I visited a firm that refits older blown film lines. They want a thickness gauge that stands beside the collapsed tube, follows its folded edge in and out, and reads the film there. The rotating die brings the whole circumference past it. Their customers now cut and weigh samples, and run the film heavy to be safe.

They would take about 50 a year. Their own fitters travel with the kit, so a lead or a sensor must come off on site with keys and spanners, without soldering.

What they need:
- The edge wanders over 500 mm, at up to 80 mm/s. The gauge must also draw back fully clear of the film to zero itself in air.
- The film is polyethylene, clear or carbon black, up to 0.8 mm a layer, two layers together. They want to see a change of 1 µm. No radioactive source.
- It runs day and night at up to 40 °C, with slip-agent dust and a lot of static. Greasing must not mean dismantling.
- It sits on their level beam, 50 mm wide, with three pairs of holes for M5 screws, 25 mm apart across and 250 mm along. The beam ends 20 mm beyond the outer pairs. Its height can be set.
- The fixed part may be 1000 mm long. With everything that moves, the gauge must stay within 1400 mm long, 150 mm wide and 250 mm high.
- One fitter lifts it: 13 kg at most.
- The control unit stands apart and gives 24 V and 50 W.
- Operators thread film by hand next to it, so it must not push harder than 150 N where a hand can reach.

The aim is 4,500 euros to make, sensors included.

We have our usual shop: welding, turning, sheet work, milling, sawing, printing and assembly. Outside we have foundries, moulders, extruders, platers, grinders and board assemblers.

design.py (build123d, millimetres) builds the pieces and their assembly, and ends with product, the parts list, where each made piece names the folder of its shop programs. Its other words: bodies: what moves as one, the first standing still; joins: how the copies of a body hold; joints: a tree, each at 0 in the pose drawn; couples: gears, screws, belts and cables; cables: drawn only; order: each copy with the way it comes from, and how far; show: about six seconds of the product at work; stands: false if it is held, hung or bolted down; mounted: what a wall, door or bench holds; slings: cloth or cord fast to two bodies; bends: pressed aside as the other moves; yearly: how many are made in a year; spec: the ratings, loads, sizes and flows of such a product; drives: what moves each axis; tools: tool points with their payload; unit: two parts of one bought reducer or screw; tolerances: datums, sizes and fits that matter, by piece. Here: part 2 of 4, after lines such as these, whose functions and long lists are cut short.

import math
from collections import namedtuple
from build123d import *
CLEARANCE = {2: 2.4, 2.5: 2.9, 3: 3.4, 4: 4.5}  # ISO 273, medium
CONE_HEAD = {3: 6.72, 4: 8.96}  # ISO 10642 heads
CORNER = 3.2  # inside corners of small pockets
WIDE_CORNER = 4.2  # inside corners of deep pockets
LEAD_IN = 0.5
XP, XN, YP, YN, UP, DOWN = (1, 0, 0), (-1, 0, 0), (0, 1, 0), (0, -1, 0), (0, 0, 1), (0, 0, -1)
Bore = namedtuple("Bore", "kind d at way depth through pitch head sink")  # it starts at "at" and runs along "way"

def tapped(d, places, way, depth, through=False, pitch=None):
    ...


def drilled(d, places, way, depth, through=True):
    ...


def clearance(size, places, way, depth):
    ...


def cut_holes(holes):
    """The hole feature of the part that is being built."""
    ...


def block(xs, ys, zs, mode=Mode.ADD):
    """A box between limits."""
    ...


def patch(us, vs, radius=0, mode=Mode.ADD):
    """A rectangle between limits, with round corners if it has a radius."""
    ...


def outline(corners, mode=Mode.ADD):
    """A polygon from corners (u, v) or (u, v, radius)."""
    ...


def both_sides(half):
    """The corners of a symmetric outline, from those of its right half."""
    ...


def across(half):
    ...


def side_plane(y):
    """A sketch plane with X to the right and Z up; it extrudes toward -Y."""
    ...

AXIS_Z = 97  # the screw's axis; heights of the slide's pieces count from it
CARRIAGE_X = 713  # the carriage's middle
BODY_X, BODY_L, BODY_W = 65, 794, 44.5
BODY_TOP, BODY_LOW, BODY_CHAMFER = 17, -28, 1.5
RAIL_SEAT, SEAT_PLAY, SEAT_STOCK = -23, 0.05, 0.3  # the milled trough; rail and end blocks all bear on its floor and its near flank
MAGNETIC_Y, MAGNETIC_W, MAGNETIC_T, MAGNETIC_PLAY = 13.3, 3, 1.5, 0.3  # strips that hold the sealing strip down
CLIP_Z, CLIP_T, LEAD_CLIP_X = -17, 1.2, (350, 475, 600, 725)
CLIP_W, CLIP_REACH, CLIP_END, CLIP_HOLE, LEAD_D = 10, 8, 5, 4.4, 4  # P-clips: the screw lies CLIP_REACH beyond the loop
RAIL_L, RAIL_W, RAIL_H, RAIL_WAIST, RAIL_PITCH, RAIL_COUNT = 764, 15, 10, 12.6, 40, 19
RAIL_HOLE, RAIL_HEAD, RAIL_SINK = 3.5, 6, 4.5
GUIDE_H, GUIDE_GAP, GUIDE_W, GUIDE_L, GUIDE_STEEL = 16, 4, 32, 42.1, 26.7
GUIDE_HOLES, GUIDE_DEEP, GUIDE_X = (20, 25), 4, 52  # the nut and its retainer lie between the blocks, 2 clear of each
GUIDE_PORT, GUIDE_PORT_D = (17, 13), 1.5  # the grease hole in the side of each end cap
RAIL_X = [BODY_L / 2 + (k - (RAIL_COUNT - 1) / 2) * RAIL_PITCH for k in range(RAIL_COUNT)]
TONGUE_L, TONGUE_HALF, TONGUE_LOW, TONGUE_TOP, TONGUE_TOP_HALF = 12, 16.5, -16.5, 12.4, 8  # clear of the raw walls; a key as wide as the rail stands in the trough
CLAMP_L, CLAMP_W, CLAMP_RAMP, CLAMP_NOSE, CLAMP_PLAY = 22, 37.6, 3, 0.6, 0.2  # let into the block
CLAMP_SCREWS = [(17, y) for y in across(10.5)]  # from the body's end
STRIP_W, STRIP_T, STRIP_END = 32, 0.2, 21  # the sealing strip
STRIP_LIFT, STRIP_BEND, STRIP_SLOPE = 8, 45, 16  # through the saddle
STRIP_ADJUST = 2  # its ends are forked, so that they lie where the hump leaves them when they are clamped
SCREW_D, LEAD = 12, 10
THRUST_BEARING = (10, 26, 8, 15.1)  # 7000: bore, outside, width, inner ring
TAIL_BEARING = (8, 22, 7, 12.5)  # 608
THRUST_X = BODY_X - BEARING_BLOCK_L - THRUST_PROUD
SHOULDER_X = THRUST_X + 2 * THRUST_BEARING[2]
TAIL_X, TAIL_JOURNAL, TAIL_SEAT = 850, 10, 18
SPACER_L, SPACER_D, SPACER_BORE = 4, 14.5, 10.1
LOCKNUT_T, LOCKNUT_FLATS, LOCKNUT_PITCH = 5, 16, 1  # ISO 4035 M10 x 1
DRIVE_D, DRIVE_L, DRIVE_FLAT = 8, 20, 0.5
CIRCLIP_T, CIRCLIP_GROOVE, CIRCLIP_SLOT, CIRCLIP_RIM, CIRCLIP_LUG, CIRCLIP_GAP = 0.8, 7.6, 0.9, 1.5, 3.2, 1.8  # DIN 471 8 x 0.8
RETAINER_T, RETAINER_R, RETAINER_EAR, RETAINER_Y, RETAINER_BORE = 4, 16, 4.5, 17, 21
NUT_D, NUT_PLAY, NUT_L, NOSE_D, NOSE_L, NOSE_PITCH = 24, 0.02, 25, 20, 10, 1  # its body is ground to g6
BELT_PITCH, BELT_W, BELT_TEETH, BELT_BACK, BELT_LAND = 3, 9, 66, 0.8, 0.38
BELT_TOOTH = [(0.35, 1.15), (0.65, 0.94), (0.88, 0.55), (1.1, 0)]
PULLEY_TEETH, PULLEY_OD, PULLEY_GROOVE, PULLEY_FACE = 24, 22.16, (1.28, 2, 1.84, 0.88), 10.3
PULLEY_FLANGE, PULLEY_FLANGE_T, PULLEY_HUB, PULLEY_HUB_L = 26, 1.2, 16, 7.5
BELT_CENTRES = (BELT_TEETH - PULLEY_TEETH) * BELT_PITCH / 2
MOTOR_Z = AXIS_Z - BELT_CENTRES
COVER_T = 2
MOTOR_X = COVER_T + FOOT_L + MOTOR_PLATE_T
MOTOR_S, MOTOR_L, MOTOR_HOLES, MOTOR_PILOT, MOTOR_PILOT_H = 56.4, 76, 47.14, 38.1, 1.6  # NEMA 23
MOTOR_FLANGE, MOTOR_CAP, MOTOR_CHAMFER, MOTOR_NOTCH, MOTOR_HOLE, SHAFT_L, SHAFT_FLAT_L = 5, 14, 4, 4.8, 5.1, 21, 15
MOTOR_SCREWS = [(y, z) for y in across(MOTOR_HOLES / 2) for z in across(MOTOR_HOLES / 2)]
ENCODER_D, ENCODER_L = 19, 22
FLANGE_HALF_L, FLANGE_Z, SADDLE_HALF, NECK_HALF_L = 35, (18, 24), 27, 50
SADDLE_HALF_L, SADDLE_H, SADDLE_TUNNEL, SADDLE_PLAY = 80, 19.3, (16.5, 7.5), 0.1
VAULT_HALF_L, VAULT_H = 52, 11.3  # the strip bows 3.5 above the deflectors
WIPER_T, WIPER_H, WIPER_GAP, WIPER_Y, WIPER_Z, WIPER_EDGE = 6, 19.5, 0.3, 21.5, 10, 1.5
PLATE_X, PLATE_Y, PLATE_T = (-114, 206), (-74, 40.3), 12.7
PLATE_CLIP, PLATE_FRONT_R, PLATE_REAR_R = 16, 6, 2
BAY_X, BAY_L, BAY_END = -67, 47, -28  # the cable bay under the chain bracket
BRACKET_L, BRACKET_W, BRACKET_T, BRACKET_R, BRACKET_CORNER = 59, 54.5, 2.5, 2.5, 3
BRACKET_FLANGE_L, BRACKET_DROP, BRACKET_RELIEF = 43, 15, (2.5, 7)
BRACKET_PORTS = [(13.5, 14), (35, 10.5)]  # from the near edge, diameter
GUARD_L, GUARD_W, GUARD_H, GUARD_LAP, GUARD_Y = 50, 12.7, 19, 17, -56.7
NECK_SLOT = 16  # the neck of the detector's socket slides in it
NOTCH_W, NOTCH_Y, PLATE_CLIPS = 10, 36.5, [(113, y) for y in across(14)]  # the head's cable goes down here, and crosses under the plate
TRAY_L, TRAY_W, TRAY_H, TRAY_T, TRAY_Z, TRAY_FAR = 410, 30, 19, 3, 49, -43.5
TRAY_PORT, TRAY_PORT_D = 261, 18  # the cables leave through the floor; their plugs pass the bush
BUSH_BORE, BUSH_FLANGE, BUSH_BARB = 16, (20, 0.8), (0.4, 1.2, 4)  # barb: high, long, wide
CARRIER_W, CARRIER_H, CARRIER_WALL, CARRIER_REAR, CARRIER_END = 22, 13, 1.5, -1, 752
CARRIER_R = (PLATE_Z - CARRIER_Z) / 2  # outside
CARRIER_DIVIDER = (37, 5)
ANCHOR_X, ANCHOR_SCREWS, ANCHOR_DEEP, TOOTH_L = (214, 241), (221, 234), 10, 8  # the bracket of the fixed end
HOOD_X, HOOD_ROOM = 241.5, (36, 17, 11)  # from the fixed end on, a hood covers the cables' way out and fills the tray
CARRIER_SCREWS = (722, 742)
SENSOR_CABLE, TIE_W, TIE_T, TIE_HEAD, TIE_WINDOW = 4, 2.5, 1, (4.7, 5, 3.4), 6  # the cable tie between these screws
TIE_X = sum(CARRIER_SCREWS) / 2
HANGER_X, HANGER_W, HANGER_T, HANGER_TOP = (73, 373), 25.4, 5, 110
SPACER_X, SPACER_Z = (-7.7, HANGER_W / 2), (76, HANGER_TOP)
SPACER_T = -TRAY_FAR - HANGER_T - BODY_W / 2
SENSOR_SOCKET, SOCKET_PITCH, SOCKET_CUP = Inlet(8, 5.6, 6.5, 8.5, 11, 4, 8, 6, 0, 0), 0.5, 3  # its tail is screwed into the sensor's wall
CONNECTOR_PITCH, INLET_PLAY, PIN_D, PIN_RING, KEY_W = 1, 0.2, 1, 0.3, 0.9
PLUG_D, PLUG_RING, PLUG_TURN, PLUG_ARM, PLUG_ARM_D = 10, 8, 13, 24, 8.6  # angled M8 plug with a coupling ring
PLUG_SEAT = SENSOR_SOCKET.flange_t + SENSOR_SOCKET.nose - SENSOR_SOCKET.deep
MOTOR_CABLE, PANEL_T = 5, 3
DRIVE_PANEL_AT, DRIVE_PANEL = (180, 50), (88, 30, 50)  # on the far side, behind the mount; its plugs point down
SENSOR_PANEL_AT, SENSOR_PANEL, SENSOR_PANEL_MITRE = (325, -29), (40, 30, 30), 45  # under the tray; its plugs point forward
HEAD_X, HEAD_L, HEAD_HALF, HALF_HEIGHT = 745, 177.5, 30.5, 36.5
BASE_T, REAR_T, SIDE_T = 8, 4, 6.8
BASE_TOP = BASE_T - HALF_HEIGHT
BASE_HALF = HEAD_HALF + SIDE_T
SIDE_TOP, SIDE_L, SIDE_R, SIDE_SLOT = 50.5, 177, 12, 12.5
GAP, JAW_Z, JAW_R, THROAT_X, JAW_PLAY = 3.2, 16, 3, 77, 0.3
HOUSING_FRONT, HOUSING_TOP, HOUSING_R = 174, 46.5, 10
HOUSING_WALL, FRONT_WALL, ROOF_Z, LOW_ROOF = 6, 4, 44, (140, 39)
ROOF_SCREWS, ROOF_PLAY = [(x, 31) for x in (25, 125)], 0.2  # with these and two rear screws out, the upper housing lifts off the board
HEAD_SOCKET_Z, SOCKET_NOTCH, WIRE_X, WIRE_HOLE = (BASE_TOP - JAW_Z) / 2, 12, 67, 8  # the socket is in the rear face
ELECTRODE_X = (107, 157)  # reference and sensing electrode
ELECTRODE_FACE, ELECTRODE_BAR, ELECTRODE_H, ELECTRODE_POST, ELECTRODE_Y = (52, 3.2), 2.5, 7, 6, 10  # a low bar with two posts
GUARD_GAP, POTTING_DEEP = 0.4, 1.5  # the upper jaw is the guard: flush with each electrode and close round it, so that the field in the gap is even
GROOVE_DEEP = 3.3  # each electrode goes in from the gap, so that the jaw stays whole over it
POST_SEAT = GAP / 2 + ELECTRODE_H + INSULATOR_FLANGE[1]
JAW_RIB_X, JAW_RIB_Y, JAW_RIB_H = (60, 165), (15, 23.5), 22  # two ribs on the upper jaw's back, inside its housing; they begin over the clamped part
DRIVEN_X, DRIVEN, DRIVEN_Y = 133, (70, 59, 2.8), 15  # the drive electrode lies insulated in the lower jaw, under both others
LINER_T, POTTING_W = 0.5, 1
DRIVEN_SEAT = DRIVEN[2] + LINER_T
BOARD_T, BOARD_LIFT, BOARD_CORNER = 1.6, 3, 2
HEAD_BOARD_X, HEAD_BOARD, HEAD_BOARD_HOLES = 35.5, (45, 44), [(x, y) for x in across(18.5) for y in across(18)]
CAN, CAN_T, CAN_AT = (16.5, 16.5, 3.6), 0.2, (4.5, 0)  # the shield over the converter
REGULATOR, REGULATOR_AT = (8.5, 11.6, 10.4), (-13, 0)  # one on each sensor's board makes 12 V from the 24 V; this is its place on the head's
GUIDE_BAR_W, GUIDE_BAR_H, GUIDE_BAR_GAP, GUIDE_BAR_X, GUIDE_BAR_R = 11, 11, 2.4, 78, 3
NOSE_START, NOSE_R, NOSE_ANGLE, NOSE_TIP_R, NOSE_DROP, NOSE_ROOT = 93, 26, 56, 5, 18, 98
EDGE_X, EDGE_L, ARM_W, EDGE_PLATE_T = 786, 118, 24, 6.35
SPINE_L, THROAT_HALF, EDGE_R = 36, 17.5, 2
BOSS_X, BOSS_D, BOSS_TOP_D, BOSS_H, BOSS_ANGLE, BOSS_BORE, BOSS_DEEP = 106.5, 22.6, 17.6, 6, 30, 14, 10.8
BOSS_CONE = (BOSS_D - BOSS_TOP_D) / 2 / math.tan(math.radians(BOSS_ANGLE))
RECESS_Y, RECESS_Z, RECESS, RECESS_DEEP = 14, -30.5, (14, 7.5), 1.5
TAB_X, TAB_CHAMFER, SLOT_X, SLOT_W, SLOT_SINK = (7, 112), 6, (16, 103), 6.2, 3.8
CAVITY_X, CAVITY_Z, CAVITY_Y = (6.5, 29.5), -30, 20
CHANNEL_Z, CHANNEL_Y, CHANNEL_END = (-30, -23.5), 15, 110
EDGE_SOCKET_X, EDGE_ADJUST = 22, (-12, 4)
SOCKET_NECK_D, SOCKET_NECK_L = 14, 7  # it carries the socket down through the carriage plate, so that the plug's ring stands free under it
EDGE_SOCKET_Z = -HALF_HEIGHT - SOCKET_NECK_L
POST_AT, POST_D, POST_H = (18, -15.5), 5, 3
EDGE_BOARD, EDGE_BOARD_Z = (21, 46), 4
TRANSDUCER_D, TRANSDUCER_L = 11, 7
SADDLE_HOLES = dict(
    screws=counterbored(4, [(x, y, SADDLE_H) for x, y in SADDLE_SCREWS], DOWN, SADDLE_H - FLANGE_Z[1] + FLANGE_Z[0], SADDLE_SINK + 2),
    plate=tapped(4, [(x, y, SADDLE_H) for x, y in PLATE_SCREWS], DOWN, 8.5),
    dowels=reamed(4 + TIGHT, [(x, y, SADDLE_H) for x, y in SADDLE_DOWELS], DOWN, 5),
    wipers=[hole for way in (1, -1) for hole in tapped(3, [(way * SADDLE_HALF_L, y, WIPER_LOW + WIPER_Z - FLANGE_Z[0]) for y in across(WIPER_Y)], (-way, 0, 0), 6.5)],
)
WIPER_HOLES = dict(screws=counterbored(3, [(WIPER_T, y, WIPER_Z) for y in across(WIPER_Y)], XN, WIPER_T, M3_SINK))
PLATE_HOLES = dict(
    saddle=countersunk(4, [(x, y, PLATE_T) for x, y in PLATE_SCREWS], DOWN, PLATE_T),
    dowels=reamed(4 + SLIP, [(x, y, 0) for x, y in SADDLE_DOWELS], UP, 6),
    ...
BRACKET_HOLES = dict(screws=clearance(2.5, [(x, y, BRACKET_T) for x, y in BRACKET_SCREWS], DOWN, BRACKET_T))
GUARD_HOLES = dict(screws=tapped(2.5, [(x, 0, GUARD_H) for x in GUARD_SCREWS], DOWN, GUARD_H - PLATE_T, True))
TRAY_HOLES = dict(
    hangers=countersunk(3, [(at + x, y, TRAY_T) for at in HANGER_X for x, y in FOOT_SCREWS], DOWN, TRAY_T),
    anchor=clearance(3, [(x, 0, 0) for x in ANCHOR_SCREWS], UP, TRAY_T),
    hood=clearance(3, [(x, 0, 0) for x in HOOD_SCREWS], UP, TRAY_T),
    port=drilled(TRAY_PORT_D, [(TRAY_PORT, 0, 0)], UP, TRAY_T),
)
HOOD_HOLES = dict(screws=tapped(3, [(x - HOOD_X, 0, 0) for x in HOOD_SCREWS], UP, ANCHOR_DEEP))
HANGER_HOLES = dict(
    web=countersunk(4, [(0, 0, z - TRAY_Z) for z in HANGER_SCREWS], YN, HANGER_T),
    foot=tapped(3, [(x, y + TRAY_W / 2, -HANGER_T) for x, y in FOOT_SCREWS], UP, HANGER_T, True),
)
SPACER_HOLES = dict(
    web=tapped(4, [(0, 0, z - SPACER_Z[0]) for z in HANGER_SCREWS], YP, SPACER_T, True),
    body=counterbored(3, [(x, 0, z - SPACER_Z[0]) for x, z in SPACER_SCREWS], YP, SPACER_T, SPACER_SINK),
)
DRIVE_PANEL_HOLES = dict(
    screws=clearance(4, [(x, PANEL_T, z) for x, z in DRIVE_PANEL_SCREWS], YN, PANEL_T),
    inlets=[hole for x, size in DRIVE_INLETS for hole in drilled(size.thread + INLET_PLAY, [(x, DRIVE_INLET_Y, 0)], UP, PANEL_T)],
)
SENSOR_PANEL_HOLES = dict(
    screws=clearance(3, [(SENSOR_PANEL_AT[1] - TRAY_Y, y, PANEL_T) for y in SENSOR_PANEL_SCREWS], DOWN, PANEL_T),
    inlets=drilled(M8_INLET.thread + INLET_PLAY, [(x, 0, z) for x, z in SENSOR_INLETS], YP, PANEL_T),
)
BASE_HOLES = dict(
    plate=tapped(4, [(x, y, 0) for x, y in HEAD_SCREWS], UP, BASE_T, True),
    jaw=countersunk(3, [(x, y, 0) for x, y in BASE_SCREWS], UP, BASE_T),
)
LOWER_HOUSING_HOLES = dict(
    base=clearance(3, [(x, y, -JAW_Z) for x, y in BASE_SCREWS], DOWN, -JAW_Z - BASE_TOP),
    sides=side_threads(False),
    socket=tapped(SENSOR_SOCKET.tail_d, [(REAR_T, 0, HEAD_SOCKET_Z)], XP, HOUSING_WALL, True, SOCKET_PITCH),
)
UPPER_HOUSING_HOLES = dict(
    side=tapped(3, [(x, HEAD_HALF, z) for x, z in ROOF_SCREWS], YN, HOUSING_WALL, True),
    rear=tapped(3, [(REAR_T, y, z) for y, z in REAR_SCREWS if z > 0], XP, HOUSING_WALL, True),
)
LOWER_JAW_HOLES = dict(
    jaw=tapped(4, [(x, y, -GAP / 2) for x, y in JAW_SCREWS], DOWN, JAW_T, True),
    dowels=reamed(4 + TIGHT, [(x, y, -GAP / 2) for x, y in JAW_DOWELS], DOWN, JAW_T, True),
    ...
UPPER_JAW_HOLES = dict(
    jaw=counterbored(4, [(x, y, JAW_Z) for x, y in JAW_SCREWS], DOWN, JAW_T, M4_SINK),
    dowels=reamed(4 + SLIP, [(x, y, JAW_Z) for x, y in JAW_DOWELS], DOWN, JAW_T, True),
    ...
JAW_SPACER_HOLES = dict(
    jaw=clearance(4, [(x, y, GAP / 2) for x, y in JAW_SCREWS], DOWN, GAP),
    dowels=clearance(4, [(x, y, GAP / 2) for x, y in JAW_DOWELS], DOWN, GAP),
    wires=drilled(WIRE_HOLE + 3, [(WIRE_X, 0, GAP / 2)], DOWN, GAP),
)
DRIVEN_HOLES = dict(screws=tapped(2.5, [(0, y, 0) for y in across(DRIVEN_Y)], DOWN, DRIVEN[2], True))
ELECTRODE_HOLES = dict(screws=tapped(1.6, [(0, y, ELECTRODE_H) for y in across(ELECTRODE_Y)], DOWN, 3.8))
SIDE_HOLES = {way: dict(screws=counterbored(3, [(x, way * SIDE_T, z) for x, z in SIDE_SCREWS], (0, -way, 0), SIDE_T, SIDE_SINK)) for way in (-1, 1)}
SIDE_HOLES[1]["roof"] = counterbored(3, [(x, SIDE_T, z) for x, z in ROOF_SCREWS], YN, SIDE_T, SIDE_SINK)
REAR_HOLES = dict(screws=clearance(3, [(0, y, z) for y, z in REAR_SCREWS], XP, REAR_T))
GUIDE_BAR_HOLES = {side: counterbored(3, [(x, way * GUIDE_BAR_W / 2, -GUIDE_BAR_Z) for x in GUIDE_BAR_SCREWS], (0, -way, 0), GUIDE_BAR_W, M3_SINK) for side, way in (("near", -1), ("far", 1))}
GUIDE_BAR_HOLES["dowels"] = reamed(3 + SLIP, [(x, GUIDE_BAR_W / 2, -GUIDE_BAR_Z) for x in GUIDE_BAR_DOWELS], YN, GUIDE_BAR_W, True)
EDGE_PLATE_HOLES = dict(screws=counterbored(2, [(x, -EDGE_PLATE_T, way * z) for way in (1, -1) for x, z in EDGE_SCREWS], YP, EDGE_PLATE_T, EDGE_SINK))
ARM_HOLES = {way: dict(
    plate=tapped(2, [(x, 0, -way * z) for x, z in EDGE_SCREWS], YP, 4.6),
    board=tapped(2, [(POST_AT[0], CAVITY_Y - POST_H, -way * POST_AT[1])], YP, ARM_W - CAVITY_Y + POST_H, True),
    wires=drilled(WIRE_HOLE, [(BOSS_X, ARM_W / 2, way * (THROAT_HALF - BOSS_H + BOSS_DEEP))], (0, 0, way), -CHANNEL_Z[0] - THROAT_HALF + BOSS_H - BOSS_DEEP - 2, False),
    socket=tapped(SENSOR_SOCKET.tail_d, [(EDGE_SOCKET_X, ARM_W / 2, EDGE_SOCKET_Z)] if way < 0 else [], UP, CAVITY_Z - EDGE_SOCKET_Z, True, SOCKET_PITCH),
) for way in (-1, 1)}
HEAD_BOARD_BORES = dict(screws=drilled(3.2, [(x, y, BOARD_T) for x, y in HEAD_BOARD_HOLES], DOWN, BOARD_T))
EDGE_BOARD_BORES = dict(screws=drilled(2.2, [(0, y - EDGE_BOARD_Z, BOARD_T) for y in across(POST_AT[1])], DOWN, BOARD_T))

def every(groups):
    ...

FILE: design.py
def make_saddle():
    with BuildPart() as saddle:
        block(across(SADDLE_HALF_L), across(SADDLE_HALF), (0, SADDLE_H))
        block(across(SADDLE_HALF_L), across(SADDLE_TUNNEL[0]), (0, SADDLE_TUNNEL[1]), Mode.SUBTRACT)  # the strip runs through here
        with BuildSketch():
            RectangleRounded(2 * VAULT_HALF_L, 2 * SADDLE_TUNNEL[0], WIDE_CORNER)
        extrude(amount=VAULT_H, mode=Mode.SUBTRACT)
        block(across(FLANGE_HALF_L + SADDLE_PLAY), across(SADDLE_HALF), (0, FLANGE_Z[1] - FLANGE_Z[0]), Mode.SUBTRACT)
        cut_holes(every(SADDLE_HOLES))
    return saddle.part


def make_strip_wiper():
    with BuildPart() as wiper:
        block((0, WIPER_T), across(SADDLE_HALF), (0, WIPER_H))
        chamfer(wiper.edges().filter_by(Axis.Y).group_by(Axis.Z)[0].sort_by(Axis.X)[0], WIPER_EDGE)  # it lays the strip down
        cut_holes(every(WIPER_HOLES))
    return wiper.part


def make_carriage_plate():
    (rear, front), (near, far) = PLATE_X, PLATE_Y
    notch, neck = HEAD_X + REAR_T - PLUG_SEAT - PLUG_TURN - CARRIAGE_X, EDGE_X + EDGE_SOCKET_X - CARRIAGE_X
    with BuildPart() as plate:
        with BuildSketch():
            outline([(rear, near, PLATE_REAR_R), (front, near, PLATE_FRONT_R), (front, far, PLATE_FRONT_R), (rear + PLATE_CLIP, far, PLATE_FRONT_R), (rear, far - PLATE_CLIP, PLATE_FRONT_R)])
            patch((BAY_X - BAY_L / 2, BAY_X + BAY_L / 2), (near - BAY_L, BAY_END), WIDE_CORNER, Mode.SUBTRACT)
            patch([notch + x for x in across(NOTCH_W / 2)], (NOTCH_Y - NOTCH_W / 2, far + NOTCH_W), WIDE_CORNER, Mode.SUBTRACT)
            SlotCenterPoint((neck + sum(EDGE_ADJUST) / 2, near + ARM_W / 2), (neck + EDGE_ADJUST[1], near + ARM_W / 2), NECK_SLOT, mode=Mode.SUBTRACT)
        extrude(amount=PLATE_T)
        cut_holes(every(PLATE_HOLES))
    return plate.part


def bracket_top(y_from):
    """The chain bracket's top, with the reliefs and the bay of its flange, which starts to bend at y_from."""
    relief_w, relief_l = BRACKET_RELIEF
    with BuildSketch() as top:
        outline(both_sides([(BRACKET_L / 2, 0, 1), (BRACKET_L / 2, BRACKET_W, BRACKET_CORNER)]))
        patch(across(BRACKET_FLANGE_L / 2 + relief_w / 2), (-relief_l, y_from), mode=Mode.SUBTRACT)
        with Locations(*[(x, 0) for x in across((BRACKET_FLANGE_L + relief_w) / 2)]):
            SlotOverall(2 * relief_l, relief_w, rotation=90, mode=Mode.SUBTRACT)
        for y, d in BRACKET_PORTS:
            with Locations((0, y)):
                Circle(d / 2, mode=Mode.SUBTRACT)
    return top.sketch


def make_chain_bracket():
    outer = BRACKET_R + BRACKET_T
    with BuildPart() as bracket:
        extrude(bracket_top(outer), amount=BRACKET_T)
        with BuildSketch(Plane.YZ):  # the flange closes the side of the cable bay
            with Locations((outer, -BRACKET_R)):
                Circle(outer)
                Circle(BRACKET_R, mode=Mode.SUBTRACT)
            patch((0, outer), (-BRACKET_R, BRACKET_T), mode=Mode.INTERSECT)
            patch((0, BRACKET_T), (BRACKET_T - BRACKET_DROP, -BRACKET_R))
        extrude(amount=BRACKET_FLANGE_L / 2, both=True)
        cut_holes(every(BRACKET_HOLES))
    return bracket.part


def make_chain_guard():
    with BuildPart() as guard:
        block((GUARD_LAP - GUARD_L, GUARD_LAP), across(GUARD_W / 2), (LEAD_IN, GUARD_H))
        block((0, GUARD_LAP), across(GUARD_W / 2), (0, PLATE_T), Mode.SUBTRACT)  # it laps over the plate's rear edge
        cut_holes(every(GUARD_HOLES))
    return guard.part


# ---- Tray, hangers and connector panels
def make_tray():
    with BuildPart() as tray:
        with BuildSketch(Plane.YZ):
            patch(across(TRAY_W / 2), (0, TRAY_H))
            patch(across(TRAY_W / 2 - TRAY_T), (TRAY_T, TRAY_H), mode=Mode.SUBTRACT)
        extrude(amount=TRAY_L)
        cut_holes(every(TRAY_HOLES))
    return tray.part


def make_hanger():
    with BuildPart() as hanger:
        with BuildSketch(Plane.YZ):
            patch((-HANGER_T, 0), (-HANGER_T, HANGER_TOP - TRAY_Z))
            patch((0, TRAY_W), (-HANGER_T, 0))
        extrude(amount=HANGER_W / 2, both=True)
        cut_holes(every(HANGER_HOLES))
    return hanger.part


def make_hanger_spacer():
    with BuildPart() as spacer:
        block(SPACER_X, (0, SPACER_T), (0, SPACER_Z[1] - SPACER_Z[0]))
        cut_holes(every(SPACER_HOLES))
    return spacer.part


def make_cable_hood():
    long, wide, high = HOOD_ROOM
    with BuildPart() as hood:
        block((0, TRAY_L - HOOD_X), across(CARRIER_W / 2), (0, CARRIER_H))
        with BuildSketch():
            patch((-long, long), across(wide / 2), WIDE_CORNER)
        extrude(amount=high, mode=Mode.SUBTRACT)
        cut_holes(every(HOOD_HOLES))
    return hood.part


def stock_angle(length, wide, high):
    """Along X, with its heel on the axis."""
    with BuildPart() as angle:
        with BuildSketch(Plane.YZ):
            patch((0, wide), (0, PANEL_T))
            patch((0, PANEL_T), (0, high))
        extrude(amount=length)
    return angle.part


def make_drive_panel():
    with BuildPart() as panel:
        add(stock_angle(*DRIVE_PANEL))
        cut_holes(every(DRIVE_PANEL_HOLES))
    return panel.part


def make_sensor_panel():
    length, wide, high = SENSOR_PANEL
    with BuildPart() as panel:
        add(stock_angle(*SENSOR_PANEL))
        with BuildSketch(side_plane(wide)):
            outline([(length, 0), (length, high), (length - high * math.tan(math.radians(SENSOR_PANEL_MITRE)), high)])
        extrude(amount=wide, mode=Mode.SUBTRACT)
        cut_holes(every(SENSOR_PANEL_HOLES))
    return panel.part


# ---- The measuring head
def make_head_base():
    with BuildPart() as base:
        block((0, HEAD_L), across(BASE_HALF), (0, BASE_T))
        cut_holes(every(BASE_HOLES))
    return base.part


def housing_room(front):
    patch((REAR_T + HOUSING_WALL, front), across(HEAD_HALF - HOUSING_WALL), WIDE_CORNER)


def make_lower_housing():
    with BuildPart() as housing:
        block((REAR_T, HOUSING_FRONT), across(HEAD_HALF), (BASE_TOP, -JAW_Z))
        with BuildSketch(Plane.XY.offset(BASE_TOP)):
            housing_room(HOUSING_FRONT - FRONT_WALL)
        extrude(amount=-JAW_Z - BASE_TOP, mode=Mode.SUBTRACT)
        cut_holes(every(LOWER_HOUSING_HOLES))
    return housing.part


def make_upper_housing():
    with BuildPart() as housing:
        block((REAR_T, HOUSING_FRONT), (ROOF_PLAY - HEAD_HALF, HEAD_HALF), (JAW_Z, HOUSING_TOP))
        fillet(housing.edges().filter_by(Axis.Y).group_by(Axis.Z)[-1].sort_by(Axis.X)[-1], HOUSING_R)
        for front, roof in ((LOW_ROOF[0], ROOF_Z), (HOUSING_FRONT - FRONT_WALL, LOW_ROOF[1])):
            with BuildSketch(Plane.XY.offset(JAW_Z)):
                housing_room(front)
            extrude(amount=roof - JAW_Z, mode=Mode.SUBTRACT)
        cut_holes(every(UPPER_HOUSING_HOLES))
    return housing.part


def jaw_plate(way):
    """A jaw above or below the film, rounded where the film's edge comes in."""
    with BuildPart() as jaw:
        block((REAR_T, HEAD_L), across(HEAD_HALF), (way * GAP / 2, way * JAW_Z))
        fillet(jaw.edges().filter_by(Axis.Y).group_by(Axis.X)[-1].sort_by_distance((HEAD_L, 0, 0))[0], JAW_R)
    return jaw.part


def make_lower_jaw():
    with BuildPart() as jaw:
        add(jaw_plate(-1))
        block([DRIVEN_X + x for x in across(DRIVEN[0] / 2 + POTTING_W)], across(HEAD_HALF), (-GAP / 2 - DRIVEN_SEAT, 0), Mode.SUBTRACT)
        cut_holes(every(LOWER_JAW_HOLES))
    return jaw.part


def electrode_face(more=0):
    """The face that looks at the film, or the groove round it."""
    with BuildSketch(mode=Mode.PRIVATE) as face:
        SlotOverall(*[side + 2 * more for side in ELECTRODE_FACE], rotation=90)
    return face.sketch


def electrode_posts(more=0):
    """Both posts of an electrode, or their pockets."""
    with BuildSketch(mode=Mode.PRIVATE) as posts:
        with Locations(*[(0, y) for y in across(ELECTRODE_Y)]):
            SlotOverall(ELECTRODE_POST + 2 * more, ELECTRODE_FACE[1] + 2 * more, rotation=90)
    return posts.sketch


def make_upper_jaw():
    with BuildPart() as jaw:
        add(jaw_plate(1))
        with BuildSketch(Plane.XY.offset(JAW_Z)):
            for side in (1, -1):
                patch(JAW_RIB_X, [side * y for y in JAW_RIB_Y], CORNER)
        extrude(amount=JAW_RIB_H)
        for x in ELECTRODE_X:  # each electrode stands free all round
            extrude(Pos(x, 0, GAP / 2) * electrode_face(GUARD_GAP), amount=GROOVE_DEEP, mode=Mode.SUBTRACT)
            extrude(Pos(x, 0, GAP / 2) * electrode_posts(GUARD_GAP), amount=POST_SEAT - GAP / 2, mode=Mode.SUBTRACT)
        cut_holes(every(UPPER_JAW_HOLES))
    return jaw.part


def make_jaw_spacer():
    """Of the jaws' own alloy: another metal would curl them as it warms."""
    with BuildPart() as spacer:
        block((REAR_T + JAW_PLAY, THROAT_X), across(HEAD_HALF - JAW_PLAY), across(GAP / 2))
        cut_holes(every(JAW_SPACER_HOLES))
    return spacer.part


def make_drive_electrode():
    with BuildPart() as electrode:
        with BuildSketch():
            Rectangle(*DRIVEN[:2])
        extrude(amount=-DRIVEN[2])
        cut_holes(every(DRIVEN_HOLES))
    return electrode.part


def make_electrode_liner():
    with BuildPart() as liner:
        with BuildSketch():
            Rectangle(*DRIVEN[:2])
            with Locations(*[(0, y) for y in across(DRIVEN_Y)]):
                Circle(CLEARANCE[2.5] / 2, mode=Mode.SUBTRACT)
        extrude(amount=LINER_T)
    return liner.part


def make_electrode():
    with BuildPart() as electrode:
        extrude(electrode_face(), amount=ELECTRODE_BAR)
        extrude(electrode_posts(), amount=ELECTRODE_H)
        cut_holes(every(ELECTRODE_HOLES))
    return electrode.part


def side_plate(way):
    with BuildPart() as plate:
        with BuildSketch(Plane.XZ):
            outline([(0, BASE_TOP), (SIDE_L, BASE_TOP), (SIDE_L, -SIDE_SLOT), (THROAT_X - CORNER, -SIDE_SLOT, CORNER), (THROAT_X - CORNER, SIDE_SLOT, CORNER),
                     (SIDE_L, SIDE_SLOT), (SIDE_L, SIDE_TOP, SIDE_R), (0, SIDE_TOP)])
        extrude(amount=-way * SIDE_T)
        cut_holes(every(SIDE_HOLES[way]))
    return plate.part


def make_near_side_plate():
    return side_plate(-1)


def make_far_side_plate():
    return side_plate(1)


def make_rear_plate():
    with BuildPart() as plate:
        block((0, REAR_T), across(HEAD_HALF - CLAMP_PLAY), (BASE_TOP + CLAMP_PLAY, SIDE_TOP))
        with BuildSketch(Plane.YZ):  # it lifts off over the socket
            SlotCenterPoint((0, BASE_TOP), (0, HEAD_SOCKET_Z), SOCKET_NOTCH)
        extrude(amount=REAR_T, mode=Mode.SUBTRACT)
        cut_holes(every(REAR_HOLES))
    return plate.part


def running_face():
    """The line on which the film slides along a guide, seen from the side."""
    s, c = math.sin(math.radians(NOSE_ANGLE)), math.cos(math.radians(NOSE_ANGLE))
    bend_end = (NOSE_START + NOSE_R * s, NOSE_R * (c - 1))
    tip = (bend_end[0] + NOSE_TIP_R * (1 - s), bend_end[1] - NOSE_TIP_R * c)
    with BuildLine(mode=Mode.PRIVATE) as line:
        Line((0, 0), (NOSE_START, 0))
        RadiusArc((NOSE_START, 0), bend_end, NOSE_R)
        RadiusArc(bend_end, tip, NOSE_TIP_R)
        Line(tip, (tip[0], -NOSE_DROP))
    return line.wire()


def make_film_guide():
    """The film runs on its face at z = 0; its nose curves away to lead the edge in. One shape serves all four places."""
    tip = running_face() @ 1
    heel = (tip.X - GUIDE_BAR_R - 1, -NOSE_DROP)
    with BuildPart() as guide:
        with BuildSketch(Plane.XZ):
            with BuildLine():
                add(running_face())
                Line(tip, heel)
                FilletPolyline(heel, (NOSE_ROOT + 1, -GUIDE_BAR_H), (0, -GUIDE_BAR_H), radius=2 * NOSE_TIP_R)
                Line((0, -GUIDE_BAR_H), (0, 0))
            make_face()
        extrude(amount=GUIDE_BAR_W / 2, both=True)
        sides = guide.edges().filter_by(Axis.Y, reverse=True).filter_by(lambda edge: edge.center().Z > -0.1 or edge.center().X > tip.X - 0.1
                                                                        or edge.geom_type == GeomType.CIRCLE and edge.center().X > NOSE_ROOT + NOSE_TIP_R)
        fillet(sides, GUIDE_BAR_R)
        cut_holes(every(GUIDE_BAR_HOLES))
    return guide.part


def make_head_board():
    with BuildPart() as board:
        with BuildSketch():
            RectangleRounded(*HEAD_BOARD, BOARD_CORNER)
        extrude(amount=BOARD_T)
        cut_holes(every(HEAD_BOARD_BORES))
    return board.part


# ---- The edge detector
SLOT_Z = -HALF_HEIGHT - PLATE_T / 2


def make_detector_plate():
    low = -HALF_HEIGHT - PLATE_T
    with BuildPart() as plate:
        with BuildSketch(Plane.XZ):
            outline([(0, -HALF_HEIGHT, EDGE_R), (TAB_X[0], -HALF_HEIGHT, CORNER), (TAB_X[0] + TAB_CHAMFER, low, EDGE_R), (TAB_X[1] - TAB_CHAMFER, low, EDGE_R),
                     (TAB_X[1], -HALF_HEIGHT, CORNER), (EDGE_L, -HALF_HEIGHT, EDGE_R), (EDGE_L, -THROAT_HALF, EDGE_R), (SPINE_L, -THROAT_HALF, EDGE_R),
                     (SPINE_L, THROAT_HALF, EDGE_R), (EDGE_L, THROAT_HALF, EDGE_R), (EDGE_L, HALF_HEIGHT, EDGE_R), (0, HALF_HEIGHT, EDGE_R)])
        extrude(amount=EDGE_PLATE_T)
        for width, depth in ((SLOT_W, SLOT_SINK), (CLEARANCE[3], EDGE_PLATE_T)):  # the slot sets how far from the film's edge the head reads
            with BuildSketch(side_plane(-EDGE_PLATE_T)):
                SlotCenterPoint((sum(SLOT_X) / 2, SLOT_Z), (SLOT_X[1], SLOT_Z), width)
            extrude(amount=-depth, mode=Mode.SUBTRACT)
        cut_holes(every(EDGE_PLATE_HOLES))
    return plate.part


def arm_body():
    """The lower arm without its holes; its rooms open toward the detector plate."""
    with BuildPart() as arm:
        with BuildSketch(Plane.XZ):  # its outer corners and its throat are blended as the detector plate's are
            outline([(0, -HALF_HEIGHT, EDGE_R), (EDGE_L, -HALF_HEIGHT, EDGE_R), (EDGE_L, -THROAT_HALF), (SPINE_L, -THROAT_HALF, EDGE_R), (SPINE_L, 0), (0, 0)])
        extrude(amount=-ARM_W)
        with Locations((BOSS_X, ARM_W / 2, BOSS_H - THROAT_HALF - BOSS_CONE)):
            Cylinder(BOSS_D / 2, BOSS_H - BOSS_CONE, align=(Align.CENTER, Align.CENTER, Align.MAX))
            Cone(BOSS_D / 2, BOSS_TOP_D / 2, BOSS_CONE, align=(Align.CENTER, Align.CENTER, Align.MIN))
        with Locations((BOSS_X, ARM_W / 2, BOSS_H - THROAT_HALF)):
            Cylinder(BOSS_BORE / 2, BOSS_DEEP, align=(Align.CENTER, Align.CENTER, Align.MAX), mode=Mode.SUBTRACT)
        with BuildSketch(side_plane(CAVITY_Y)):  # the board's room
            patch(CAVITY_X, (CAVITY_Z, CORNER), CORNER)
        extrude(amount=CAVITY_Y, mode=Mode.SUBTRACT)
        with BuildSketch(side_plane(CAVITY_Y)):
            with Locations(POST_AT):
                Circle(POST_D / 2)
        extrude(amount=POST_H)
        with BuildSketch(side_plane(CHANNEL_Y)):  # the transducer's lead runs here
            patch((EDGE_SOCKET_X, CHANNEL_END), CHANNEL_Z, CORNER)
        extrude(amount=CHANNEL_Y, mode=Mode.SUBTRACT)
        with BuildSketch(Plane.YZ.offset(EDGE_L)):
            with Locations((RECESS_Y, RECESS_Z)):
                RectangleRounded(*RECESS, CORNER)
        extrude(amount=-RECESS_DEEP, mode=Mode.SUBTRACT)
    return arm.part


def make_emitter_arm():
    with BuildPart() as arm:
        add(arm_body())
        with Locations((EDGE_SOCKET_X, ARM_W / 2, EDGE_SOCKET_Z)):
            Cylinder(SOCKET_NECK_D / 2, SOCKET_NECK_L, align=(Align.CENTER, Align.CENTER, Align.MIN))
        cut_holes(every(ARM_HOLES[-1]))
    return arm.part


def make_receiver_arm():
    with BuildPart() as arm:
        add(arm_body())
        mirror(about=Plane.XY, mode=Mode.REPLACE)
        cut_holes(every(ARM_HOLES[1]))
    return arm.part


def make_transducer_sleeve():
    with BuildPart() as sleeve:
        with BuildSketch():
            Circle(BOSS_BORE / 2)
            Circle(TRANSDUCER_D / 2, mode=Mode.SUBTRACT)
        extrude(amount=TRANSDUCER_L)
    return sleeve.part


def make_detector_board():
    with BuildPart() as board:
        with BuildSketch():
            RectangleRounded(*EDGE_BOARD, BOARD_CORNER)
        extrude(amount=BOARD_T)
        cut_holes(every(EDGE_BOARD_BORES))
    return board.part


# ---- Bought units, to their catalogue sizes
ON = (Align.CENTER, Align.CENTER, Align.MIN)
UNDER = (Align.CENTER, Align.CENTER, Align.MAX)
CAP_HEADS = {1.6: (3, 1.5), 2: (3.8, 1.5), 2.5: (4.5, 2), 3: (5.5, 2.5), 4: (7, 3), 5: (8.5, 4)}  # ISO 4762: across, key
BUTTON_HEADS = {2.5: (4.7, 1.4, 1.5), 3: (5.7, 1.65, 2), 4: (7.6, 2.2, 2.5)}  # ISO 7380: across, high, key

def key_socket(top, key, depth):
    with BuildSketch(Plane.XY.offset(top)) as socket:
        RegularPolygon(key / 2, 6, major_radius=False)
    extrude(socket.sketch, amount=-depth, mode=Mode.SUBTRACT)


def make_screw(standard, d, length):
    with BuildPart() as screw:
        Cylinder(d / 2, length, align=UNDER)
        chamfer(screw.edges().sort_by(Axis.Z)[0], 0.12 * d)
        if standard == "ISO4762":
            Cylinder(CAP_HEADS[d][0] / 2, d, align=ON)
            chamfer(screw.edges().sort_by(Axis.Z)[-1], 0.1 * d)
            key_socket(d, CAP_HEADS[d][1], 0.55 * d)
        elif standard == "ISO7380":
            wide, high, key = BUTTON_HEADS[d]
            with BuildSketch(Plane.XZ):
                with BuildLine():
                    Polyline((0.6 * key, high), (0, high), (0, 0), (wide / 2, 0), (wide / 2, 0.15 * high))
                    RadiusArc((0.6 * key, high), (wide / 2, 0.15 * high), 0.55 * wide)
                make_face()
            revolve(axis=Axis.Z)
            key_socket(high, key, 0.6 * high)
        elif standard == "ISO10642":
            Cone(d / 2, CONE_HEAD[d] / 2, (CONE_HEAD[d] - d) / 2, align=UNDER)
            key_socket(0, BUTTON_HEADS[d][2], 0.44 * d)
        else:
            key_socket(0, d / 2, 0.39 * d)
    return screw.part


def make_ring(outside, bore, length):
    """Spacers, magnets, bearings' inner rings and the like."""
    with BuildPart() as ring:
        Cylinder(outside / 2, length, align=ON)
        if bore:
            Cylinder(bore / 2, length, align=ON, mode=Mode.SUBTRACT)
    return ring.part


def make_dowel(d, length):
    with BuildPart() as dowel:
        Cylinder(d / 2, length, align=ON)
        chamfer(dowel.edges().filter_by(GeomType.CIRCLE), 0.1 * d)
    return dowel.part


def make_hex_nut(flats, bore, high):
    with BuildPart() as nut:
        with BuildSketch():
            RegularPolygon(flats / 2, 6, major_radius=False)
            Circle(bore / 2, mode=Mode.SUBTRACT)
        extrude(amount=high)
    return nut.part


def make_outer_ring(bearing):
    """With its balls and seals, which lie a little below its faces."""
    bore, outside, width, inner = bearing
    with BuildPart() as ring:
        add(make_ring(outside, inner + 0.1, width))
        with Locations((0, 0, 0), (0, 0, width)):
            Cylinder((outside - inner + bore) / 2, 0.6, mode=Mode.SUBTRACT)
    return ring.part


def make_circlip():
    inner = CIRCLIP_GROOVE / 2
    with BuildPart() as clip:
        with BuildSketch():
            Circle(inner + CIRCLIP_RIM)
            patch(across(CIRCLIP_LUG), (-inner - CIRCLIP_LUG, 0))
            Circle(inner + CIRCLIP_LUG, mode=Mode.INTERSECT)
            Circle(inner, mode=Mode.SUBTRACT)
            patch(across(CIRCLIP_GAP / 2), (-2 * inner, 0), mode=Mode.SUBTRACT)
        extrude(amount=CIRCLIP_T)
    return clip.part


def rail_bar(length, play):
    w, n, h = RAIL_W / 2 + play, RAIL_WAIST / 2 + play, RAIL_H
    with BuildPart() as bar:
        with BuildSketch(Plane.YZ):
            outline(both_sides([(w, -play), (w, h * 0.45), (n, h * 0.58), (n, h * 0.68), (w, h * 0.8), (w, h * 0.95 + play), (w - h * 0.05, h + play)]))
        extrude(amount=length / 2, both=True)
    return bar.part


RAIL_BORES = [Bore("counterbore", RAIL_HOLE, (x - BODY_L / 2, 0, RAIL_H), DOWN, RAIL_H, True, 0, RAIL_HEAD, RAIL_SINK) for x in RAIL_X]
GUIDE_THREADS = [(x, y) for x in across(GUIDE_HOLES[0] / 2) for y in across(GUIDE_HOLES[1] / 2)]


def make_profile_rail():
    with BuildPart() as rail:
        add(rail_bar(RAIL_L, 0))
        with BuildSketch(Plane.XZ):  # the blocks run on over these bevels, off a plastic arbor that lies in the trough
            for way in (1, -1):
                outline([(way * RAIL_L / 2, RAIL_H - LEAD_IN), (way * RAIL_L / 2, RAIL_H), (way * (RAIL_L / 2 - 2 * LEAD_IN), RAIL_H)])
        extrude(amount=RAIL_W, both=True, mode=Mode.SUBTRACT)
        cut_holes(RAIL_BORES)
    return rail.part


def make_guide_block():
    with BuildPart() as guide:
        block(across(GUIDE_STEEL / 2), across(GUIDE_W / 2), (GUIDE_GAP, GUIDE_H))
        block(across(GUIDE_L / 2), across(GUIDE_W / 2 - 0.5), (GUIDE_GAP, GUIDE_H - 0.6))  # end caps
        add(rail_bar(GUIDE_L, 0.15), mode=Mode.SUBTRACT)
        with Locations(*[(x, y, GUIDE_H) for x, y in GUIDE_THREADS]):
            Cylinder(1.5, GUIDE_DEEP, align=UNDER, mode=Mode.SUBTRACT)
        cut_holes(drilled(GUIDE_PORT_D, [(x, GUIDE_W / 2, GUIDE_PORT[1]) for x in across(GUIDE_PORT[0])], YN, GUIDE_DEEP, False))
    return guide.part


SCREW_THREAD_L = TAIL_X - SHOULDER_X
JOURNAL_L = 2 * THRUST_BEARING[2] + SPACER_L + LOCKNUT_T


def make_ball_screw():
    """Along Z, with the thrust bearings' shoulder at z = 0 and the pulley's flat toward +X."""
    with BuildPart() as screw:
        Cylinder(SCREW_D / 2, SCREW_THREAD_L, align=ON)  # the balls' track is left plain
        Cylinder(TAIL_BEARING[0] / 2, SCREW_THREAD_L + TAIL_JOURNAL, align=ON)
        Cylinder(THRUST_BEARING[0] / 2, JOURNAL_L, align=UNDER)
        Cylinder(DRIVE_D / 2, JOURNAL_L + DRIVE_L, align=UNDER)
        ends = screw.edges().filter_by(GeomType.CIRCLE).sort_by(Axis.Z)
        chamfer([ends[0], ends[-1]], LEAD_IN)
        with Locations((0, 0, SCREW_THREAD_L + TAIL_BEARING[2])):
            add(make_ring(SCREW_D, CIRCLIP_GROOVE, CIRCLIP_SLOT), mode=Mode.SUBTRACT)
        block((DRIVE_D / 2 - DRIVE_FLAT, DRIVE_D), across(DRIVE_D), (-JOURNAL_L - DRIVE_L, -JOURNAL_L - 1), Mode.SUBTRACT)
    return screw.part


def make_ball_nut():
    """Its shoulder lies at z = 0, its threaded nose above."""
    with BuildPart() as nut:
        Cylinder((NUT_D - NUT_PLAY) / 2, NUT_L, align=UNDER)
        Cylinder(NOSE_D / 2, NOSE_L, align=ON)
        ends = nut.edges().filter_by(GeomType.CIRCLE).sort_by(Axis.Z)
        chamfer([ends[0], ends[-1]], LEAD_IN)
        for way in (1, -1):  # spanner flats
            block(across(NUT_D), (way * (NUT_D / 2 - 1), way * NUT_D), (-NUT_L, -NUT_L + NOSE_L), Mode.SUBTRACT)
        Cylinder(SCREW_D / 2 + 0.2, 2 * NUT_L, mode=Mode.SUBTRACT)
    return nut.part


def motor_length(top, length):
    """A length of the motor behind its flange, with room for the screws' heads."""
    with BuildPart() as part:
        block(across(MOTOR_S / 2), across(MOTOR_S / 2), (top - length, top))
        with BuildSketch(Plane.XY.offset(top)):
            with PolarLocations(MOTOR_HOLES / math.sqrt(2) + MOTOR_NOTCH, 4, start_angle=45):
                SlotCenterToCenter(2 * MOTOR_NOTCH, 2 * MOTOR_NOTCH)
        extrude(amount=-length, mode=Mode.SUBTRACT)
    return part.part


def make_motor_stator():
    """The flange's face lies at z = 0; the lead leaves the rear cap toward +Y."""
    with BuildPart() as motor:
        block(across(MOTOR_S / 2), across(MOTOR_S / 2), (-MOTOR_FLANGE, 0))
        chamfer(motor.edges().filter_by(Axis.Z), MOTOR_CHAMFER)
        with Locations(*MOTOR_SCREWS):
            Hole(MOTOR_HOLE / 2)
        Cylinder(MOTOR_PILOT / 2, MOTOR_PILOT_H, align=ON)
        add(motor_length(-MOTOR_FLANGE, MOTOR_L - MOTOR_FLANGE))
        with Locations((0, 0, MOTOR_PILOT_H)):  # the rotor's room
            Cylinder(DRIVE_D / 2 + 0.1, MOTOR_L, align=UNDER, mode=Mode.SUBTRACT)
        with Locations((0, 0, -2 * MOTOR_FLANGE)):
            Cylinder(MOTOR_PILOT / 2, MOTOR_L - 2 * MOTOR_FLANGE - MOTOR_CAP, align=UNDER, mode=Mode.SUBTRACT)
    return motor.part


def make_motor_rotor():
    with BuildPart() as rotor:
        with Locations((0, 0, SHAFT_L)):
            Cylinder(DRIVE_D / 2, SHAFT_L + MOTOR_L - MOTOR_FLANGE, align=UNDER)
        chamfer(rotor.edges().sort_by(Axis.Z)[-1], LEAD_IN)
        with Locations((0, 0, -2 * MOTOR_FLANGE - 0.2)):
            Cylinder(MOTOR_PILOT / 2 - 0.2, MOTOR_L - 2 * MOTOR_FLANGE - MOTOR_CAP - 0.4, align=UNDER)
        block((DRIVE_D / 2 - DRIVE_FLAT, DRIVE_D), across(DRIVE_D), (SHAFT_L - SHAFT_FLAT_L, SHAFT_L), Mode.SUBTRACT)
    return rotor.part


def make_motor_encoder():
    with BuildPart() as encoder:
        Cylinder(ENCODER_D / 2, ENCODER_L, align=UNDER)
        chamfer(encoder.edges().sort_by(Axis.Z)[0], LEAD_IN)
    return encoder.part


def make_timing_pulley(flange_t):
    """The hub's end lies at z = 0; its set screws point along X and Y. The motor's has no flanges, so that the belt slides on and off."""
    face = PULLEY_FACE + 2 * (PULLEY_FLANGE_T - flange_t)
    deep, mouth, bottom, radius = PULLEY_GROOVE
    with BuildSketch() as groove:
        outline([(0.3, mouth / 2), (-deep, bottom / 2, radius), (-deep, -bottom / 2, radius), (0.3, -mouth / 2)])
    with BuildPart() as pulley:
        Cylinder(PULLEY_HUB / 2, PULLEY_HUB_L, align=ON)
        if flange_t:
            with Locations((0, 0, PULLEY_HUB_L), (0, 0, PULLEY_HUB_L + flange_t + face)):
                Cylinder(PULLEY_FLANGE / 2, flange_t, align=ON)
        with BuildSketch(Plane.XY.offset(PULLEY_HUB_L + flange_t)):
            Circle(PULLEY_OD / 2)
            with PolarLocations(PULLEY_OD / 2, PULLEY_TEETH, start_angle=180 / PULLEY_TEETH):
                add(groove.sketch, mode=Mode.SUBTRACT)
        extrude(amount=face)
        Cylinder(DRIVE_D / 2, 2 * PULLEY_FLANGE, mode=Mode.SUBTRACT)
        cut_holes([Bore("drill", 4, (x * PULLEY_HUB / 2, y * PULLEY_HUB / 2, PULLEY_HUB_L / 2), (-x, -y, 0), PULLEY_HUB / 2 - 2, True, 0, 0, 0) for x, y in ((1, 0), (0, 1))])
    return pulley.part


def make_timing_belt():
    """Round one pulley at the origin and one along +X."""
    r = PULLEY_TEETH * BELT_PITCH / (2 * math.pi)

    def point(s, h):  # s along the loop, h outside the pitch line
        far_half, s = divmod(s, BELT_CENTRES + math.pi * r)
        turn = max(s - BELT_CENTRES, 0) / r
        x, y = min(s, BELT_CENTRES) + (r + h) * math.sin(turn), (r + h) * math.cos(turn)
        return (BELT_CENTRES - x, -y) if far_half else (x, y)

    tooth = [(-u, depth) for u, depth in BELT_TOOTH[::-1]] + BELT_TOOTH
    with BuildPart() as belt:
        with BuildSketch():
            SlotCenterPoint((BELT_CENTRES / 2, 0), (0, 0), 2 * (r + BELT_BACK))
            outline([point((k + 0.5) * BELT_PITCH + u, -BELT_LAND - depth) for k in range(BELT_TEETH) for u, depth in tooth], Mode.SUBTRACT)
        extrude(amount=BELT_W / 2, both=True)
    return belt.part


def make_sealing_strip():
    """From the body's rear end; it rises over the deflectors inside the saddle."""
    slope, middle = math.radians(STRIP_SLOPE), CARRIAGE_X - BODY_X  # it is bought flat; its hump travels with the carriage, and is drawn in one place
    run, lead = STRIP_LIFT / math.tan(slope), FLANGE_HALF_L + STRIP_BEND * math.tan(slope / 2)
    path = [(-STRIP_END, 0), (middle - lead - run, 0), (middle - lead, STRIP_LIFT), (middle + lead, STRIP_LIFT), (middle + lead + run, 0), (BODY_L + STRIP_END, 0)]
    with BuildPart() as strip:
        with BuildLine(Plane.XZ.shift_origin((0, 0, STRIP_T / 2))) as line:
            FilletPolyline(*path, radius=STRIP_BEND)
        with BuildSketch(Plane.YZ.offset(-STRIP_END)):
            patch(across(STRIP_W / 2), (0, STRIP_T))
        sweep(path=line.line)
        with BuildSketch():
            for x, y in CLAMP_SCREWS:
                for end, way in ((0, -1), (BODY_L, 1)):
                    SlotCenterPoint((end + way * STRIP_END, y), (end + way * (x - STRIP_ADJUST), y), CLEARANCE[3])
        extrude(amount=2 * STRIP_T, both=True, mode=Mode.SUBTRACT)
    return strip.part


def make_magnetic_strip():
    with BuildPart() as strip:
        block((1, BODY_L - 1), across(MAGNETIC_W / 2), (0, MAGNETIC_T))
    return strip.part


def carrier_side(inset):
    """The carrier seen from the side: two runs and the bend, less inset on each face."""
    centre = (CARRIER_REAR + CARRIER_R, CARRIER_R)
    with Locations(centre):
        Circle(CARRIER_R - inset)
        Circle(CARRIER_R - CARRIER_H + inset, mode=Mode.SUBTRACT)
    patch((centre[0], CARRIER_END), (-1, 2 * CARRIER_R + 1), mode=Mode.SUBTRACT)
    patch((centre[0], ANCHOR_X[0]), (inset, CARRIER_H - inset))
    patch((centre[0], CARRIER_END - CARRIER_DIVIDER[0]), (2 * CARRIER_R - CARRIER_H + inset, 2 * CARRIER_R - inset))


CARRIER_BORES = clearance(3, [(x, 0, 2 * CARRIER_R - CARRIER_H) for x in CARRIER_SCREWS], UP, CARRIER_H)


def make_cable_carrier():
    """A chain whose links and brackets open, so that the cables are laid in with their plugs on."""
    with BuildPart() as carrier:  # the links are drawn as one smooth band
        for inset, mode in ((0, Mode.ADD), (CARRIER_WALL, Mode.SUBTRACT)):
            with BuildSketch(Plane.XZ):
                carrier_side(inset)
            extrude(amount=CARRIER_W / 2 - inset, both=True, mode=mode)
    return carrier.part


def end_bracket(xs, low):
    """A bracket of the carrier, with a lane on each side of its divider."""
    with BuildPart() as bracket:
        block(xs, across(CARRIER_W / 2), (low, low + CARRIER_H))
        for side in (1, -1):
            block(xs, (side * CARRIER_DIVIDER[1] / 2, side * (CARRIER_W / 2 - CARRIER_WALL)), (low + CARRIER_WALL, low + CARRIER_H - CARRIER_WALL), Mode.SUBTRACT)
    return bracket.part


def make_carrier_end():
    """The bracket of the moving end; its two screws pass through the divider, and a tie binds the cables to the divider's waist."""
    low, high = 2 * CARRIER_R - CARRIER_H, 2 * CARRIER_R
    with BuildPart() as end:
        add(end_bracket((CARRIER_END - CARRIER_DIVIDER[0], CARRIER_END), low))
        for z, way in ((low, 1), (high, -1)):
            block([TIE_X + x for x in across(TIE_WINDOW / 2)], across(CARRIER_W / 2 - CARRIER_WALL), (z, z + way * (CARRIER_H - SENSOR_CABLE) / 2), Mode.SUBTRACT)
        cut_holes(CARRIER_BORES)
    return end.part


def make_carrier_anchor():
    """The bracket of the fixed end; the cables leave by its open end, where a tie binds them to its tooth."""
    with BuildPart() as anchor:
        add(end_bracket(ANCHOR_X, 0))
        for start, high in ((0, SENSOR_CABLE), (TIE_WINDOW, SENSOR_CABLE + 2 * TIE_T)):
            block((ANCHOR_X[1] + start, ANCHOR_X[1] + TOOTH_L), across(CARRIER_DIVIDER[1] / 2), [CARRIER_H / 2 + z for z in across(high / 2)])
        cut_holes(tapped(3, [(x, 0, 0) for x in ANCHOR_SCREWS], UP, ANCHOR_DEEP))
    return anchor.part


def make_cable_tie():
    """Drawn closed round two cables along X and the waist between them."""
    wide = CARRIER_DIVIDER[1] + 2 * SENSOR_CABLE
    with BuildPart() as tie:
        with BuildSketch(Plane.YZ):
            SlotOverall(wide + 2 * TIE_T, SENSOR_CABLE + 2 * TIE_T)
            SlotOverall(wide, SENSOR_CABLE, mode=Mode.SUBTRACT)
        extrude(amount=TIE_W / 2, both=True)
        with Locations((0, 0, -SENSOR_CABLE / 2 - TIE_T)):
            Box(*TIE_HEAD, align=UNDER)
    return tie.part


def connector_nose(size, pins):
    """The threaded nose, from z = 0 up, with its pins and key in their cup."""
    with BuildPart() as nose:
        Cylinder(size.thread / 2, size.nose, align=ON)
        chamfer(nose.edges().sort_by(Axis.Z)[-1], 0.4)
        with BuildSketch(Plane.XY.offset(size.nose)):
            Circle(size.cup / 2)
            patch(across(KEY_W / 2), (size.cup / 2 - KEY_W / 3, size.cup), mode=Mode.SUBTRACT)
            with PolarLocations(PIN_RING * size.cup, pins, start_angle=90 + 180 / pins):
                Circle(PIN_D / 2, mode=Mode.SUBTRACT)
        extrude(amount=-size.deep, mode=Mode.SUBTRACT)
    return nose.part


def make_inlet(size, pins):
    """The flange bears on the panel's back at z = 0; the lead is moulded into its tail."""
    with BuildPart() as inlet:
        Cylinder(size.tail_d / 2, size.flange_t + size.tail, align=UNDER)
        fillet(inlet.edges().sort_by(Axis.Z)[0], 1)
        Cylinder(size.flange / 2, size.flange_t, align=UNDER)
        add(connector_nose(size, pins))
    return inlet.part


def make_sensor_socket():
    """Its collar bears on the sensor's wall at z = 0, and the plug comes from above."""
    size = SENSOR_SOCKET
    with BuildPart() as socket:
        Cylinder(size.tail_d / 2, size.tail, align=UNDER)
        Cylinder(size.flange / 2, size.flange_t, align=ON)
        block(across(size.flange), across(PLUG_D / 2), across(size.nose), Mode.INTERSECT)  # spanner flats
        with Locations((0, 0, size.flange_t)):
            add(connector_nose(size, 4))
        with BuildSketch(Plane.XY.offset(-size.tail)):  # solder cups
            with PolarLocations(PIN_RING * size.cup, 4, start_angle=45):
                Circle(PIN_D / 2)
        extrude(amount=-SOCKET_CUP)
    return socket.part


def make_sensor_plug():
    """Its front end lies at z = 0; the cable leaves along +X. The insert inside its ring is left out"""
    with BuildPart() as plug:
        Cylinder(PLUG_D / 2, PLUG_TURN + PLUG_D / 2, align=ON)
        fillet(plug.edges().sort_by(Axis.Z)[-1], 1)
        with Locations((0, 0, PLUG_RING)):  # the seam between ring and body
            add(make_ring(2 * PLUG_D, SENSOR_SOCKET.thread, 0.3), mode=Mode.SUBTRACT)
        with BuildSketch(Plane.YZ):
            with Locations((0, PLUG_TURN)):
                Circle(PLUG_ARM_D / 2)
        extrude(amount=PLUG_ARM)
        Cylinder(SENSOR_SOCKET.thread / 2, SENSOR_SOCKET.deep, align=ON, mode=Mode.SUBTRACT)
    return plug.part


def make_cable_bush():
    """The wall's outer face lies at z = 0."""
    with BuildPart() as bush:
        Cylinder(BUSH_FLANGE[0] / 2, BUSH_FLANGE[1], align=ON)
        Cylinder(TRAY_PORT_D / 2, TRAY_T, align=UNDER)
        high, long, wide = BUSH_BARB
        with Locations((0, 0, -TRAY_T)):
            Cone(TRAY_PORT_D / 2 - high, TRAY_PORT_D / 2 + high, long, align=UNDER)
        for way in (1, -1):  # two fingers keep their barbs, and a slit frees each side of them
            ys = (way * wide / 2, way * TRAY_PORT_D)
            block(across(TRAY_PORT_D), ys, (-TRAY_T - long, -TRAY_T), Mode.SUBTRACT)
            block(across(TRAY_PORT_D), (ys[0], ys[0] + way * high), (-TRAY_T, 0), Mode.SUBTRACT)
        Cylinder(BUSH_BORE / 2, 4 * TRAY_T, mode=Mode.SUBTRACT)
    return bush.part


def make_p_clip(d):
    """The screw stands on the origin, along Z; the cable runs along Y."""
    centre = (-CLIP_REACH - d / 2, d / 2 + CLIP_T)
    with BuildPart() as clip:
        with BuildSketch(Plane.XZ):
            patch((centre[0], CLIP_END), (0, 2 * CLIP_T))
            with Locations(centre):
                Circle(d / 2 + CLIP_T)
                Circle(d / 2, mode=Mode.SUBTRACT)
        extrude(amount=CLIP_W / 2, both=True)
        fillet(clip.edges().filter_by(Axis.Z).group_by(Axis.X)[-1], 0.4 * CLIP_W)
        Hole(CLIP_HOLE / 2)
    return clip.part


def make_electrode_potting():
    """The electrode is centred with shims and screwed fast; then a soft bead is knifed into the gap round it, and leaves a flush face that can be wiped."""
    with BuildPart() as potting:
        extrude(electrode_face(GUARD_GAP), amount=POTTING_DEEP)
        extrude(electrode_face(), amount=POTTING_DEEP, mode=Mode.SUBTRACT)
    return potting.part


def make_drive_potting():
    with BuildPart() as potting:
        with BuildSketch():
            Rectangle(*[side + 2 * POTTING_W for side in DRIVEN[:2]])
            Rectangle(*DRIVEN[:2], mode=Mode.SUBTRACT)
        extrude(amount=-DRIVEN_SEAT)
    return potting.part


def make_shoulder_bush(sleeve, flange):
    """Its flange stands on z = 0."""
    with BuildPart() as bush:
        Cylinder(flange[0] / 2, flange[1], align=ON)
        Cylinder(sleeve[0] / 2, sleeve[2], align=UNDER)
        Hole(sleeve[1] / 2)
    return bush.part


def make_solder_tag(size):
    with BuildPart() as tag:
        with BuildSketch():
            Circle(size.d / 2)
            SlotCenterPoint((-size.length / 2, 0), (-size.length + 1, 0), size.d / 2)
            Circle(size.hole / 2, mode=Mode.SUBTRACT)
        extrude(amount=size.t)
    return tag.part


def make_shield_can():
    with BuildPart() as can:
        Box(*CAN, align=ON)
        Box(CAN[0] - 2 * CAN_T, CAN[1] - 2 * CAN_T, CAN[2] - CAN_T, align=ON, mode=Mode.SUBTRACT)
    return can.part


def make_regulator():
    """Its pins are left out."""
    with BuildPart() as regulator:
        Box(*REGULATOR, align=ON)
    return regulator.part


# ---- Where the pieces lie
def facing(at, way, x_dir=None):
    """A place whose Z points along way."""
    return Plane(origin=at, z_dir=way, x_dir=x_dir).location


def seats(frame, holes, sink=None):
    """Where the screws of these holes bear, with their shanks in the holes."""
    return [frame * facing(Vector(hole.at) + Vector(hole.way) * (hole.sink if sink is None else sink), -Vector(hole.way)) for hole in holes]


def on_axis(x, way=XP, z=AXIS_Z):
    return SLIDE * facing((x, 0, z), way, UP)


def in_room(vector):
    """A point or direction of the slide, in the room's axes."""
    return [round(vector[1], 3), round(-vector[0], 3), round(vector[2], 3)]


SLIDE, HALF_TURN = Rot(0, 0, -90), Rot(0, 0, 180)
BODY = SLIDE * Pos(BODY_X, 0, AXIS_Z)
FRONT = SLIDE * Pos(BODY_X + BODY_L, 0, AXIS_Z)
RAIL = BODY * Pos(BODY_L / 2, 0, RAIL_SEAT)
CLAMPS = [end * Pos(0, 0, BODY_TOP + STRIP_T) for end in (BODY * HALF_TURN, FRONT)]
BUFFERS = [end * Pos(TONGUE_L, 0, 0) for end in (BODY, FRONT * HALF_TURN)]
THRUSTS = [on_axis(THRUST_X + k * THRUST_BEARING[2]) for k in range(2)]
RETAINER = SLIDE * Pos(THRUST_X - RETAINER_T, 0, AXIS_Z)
HOUSING, COVER = SLIDE * Pos(COVER_T, 0, AXIS_Z), SLIDE * Pos(0, 0, AXIS_Z)
MOTOR_PLATE, MOTOR = SLIDE * Pos(MOTOR_X, 0, MOTOR_Z), on_axis(MOTOR_X, XN, MOTOR_Z)
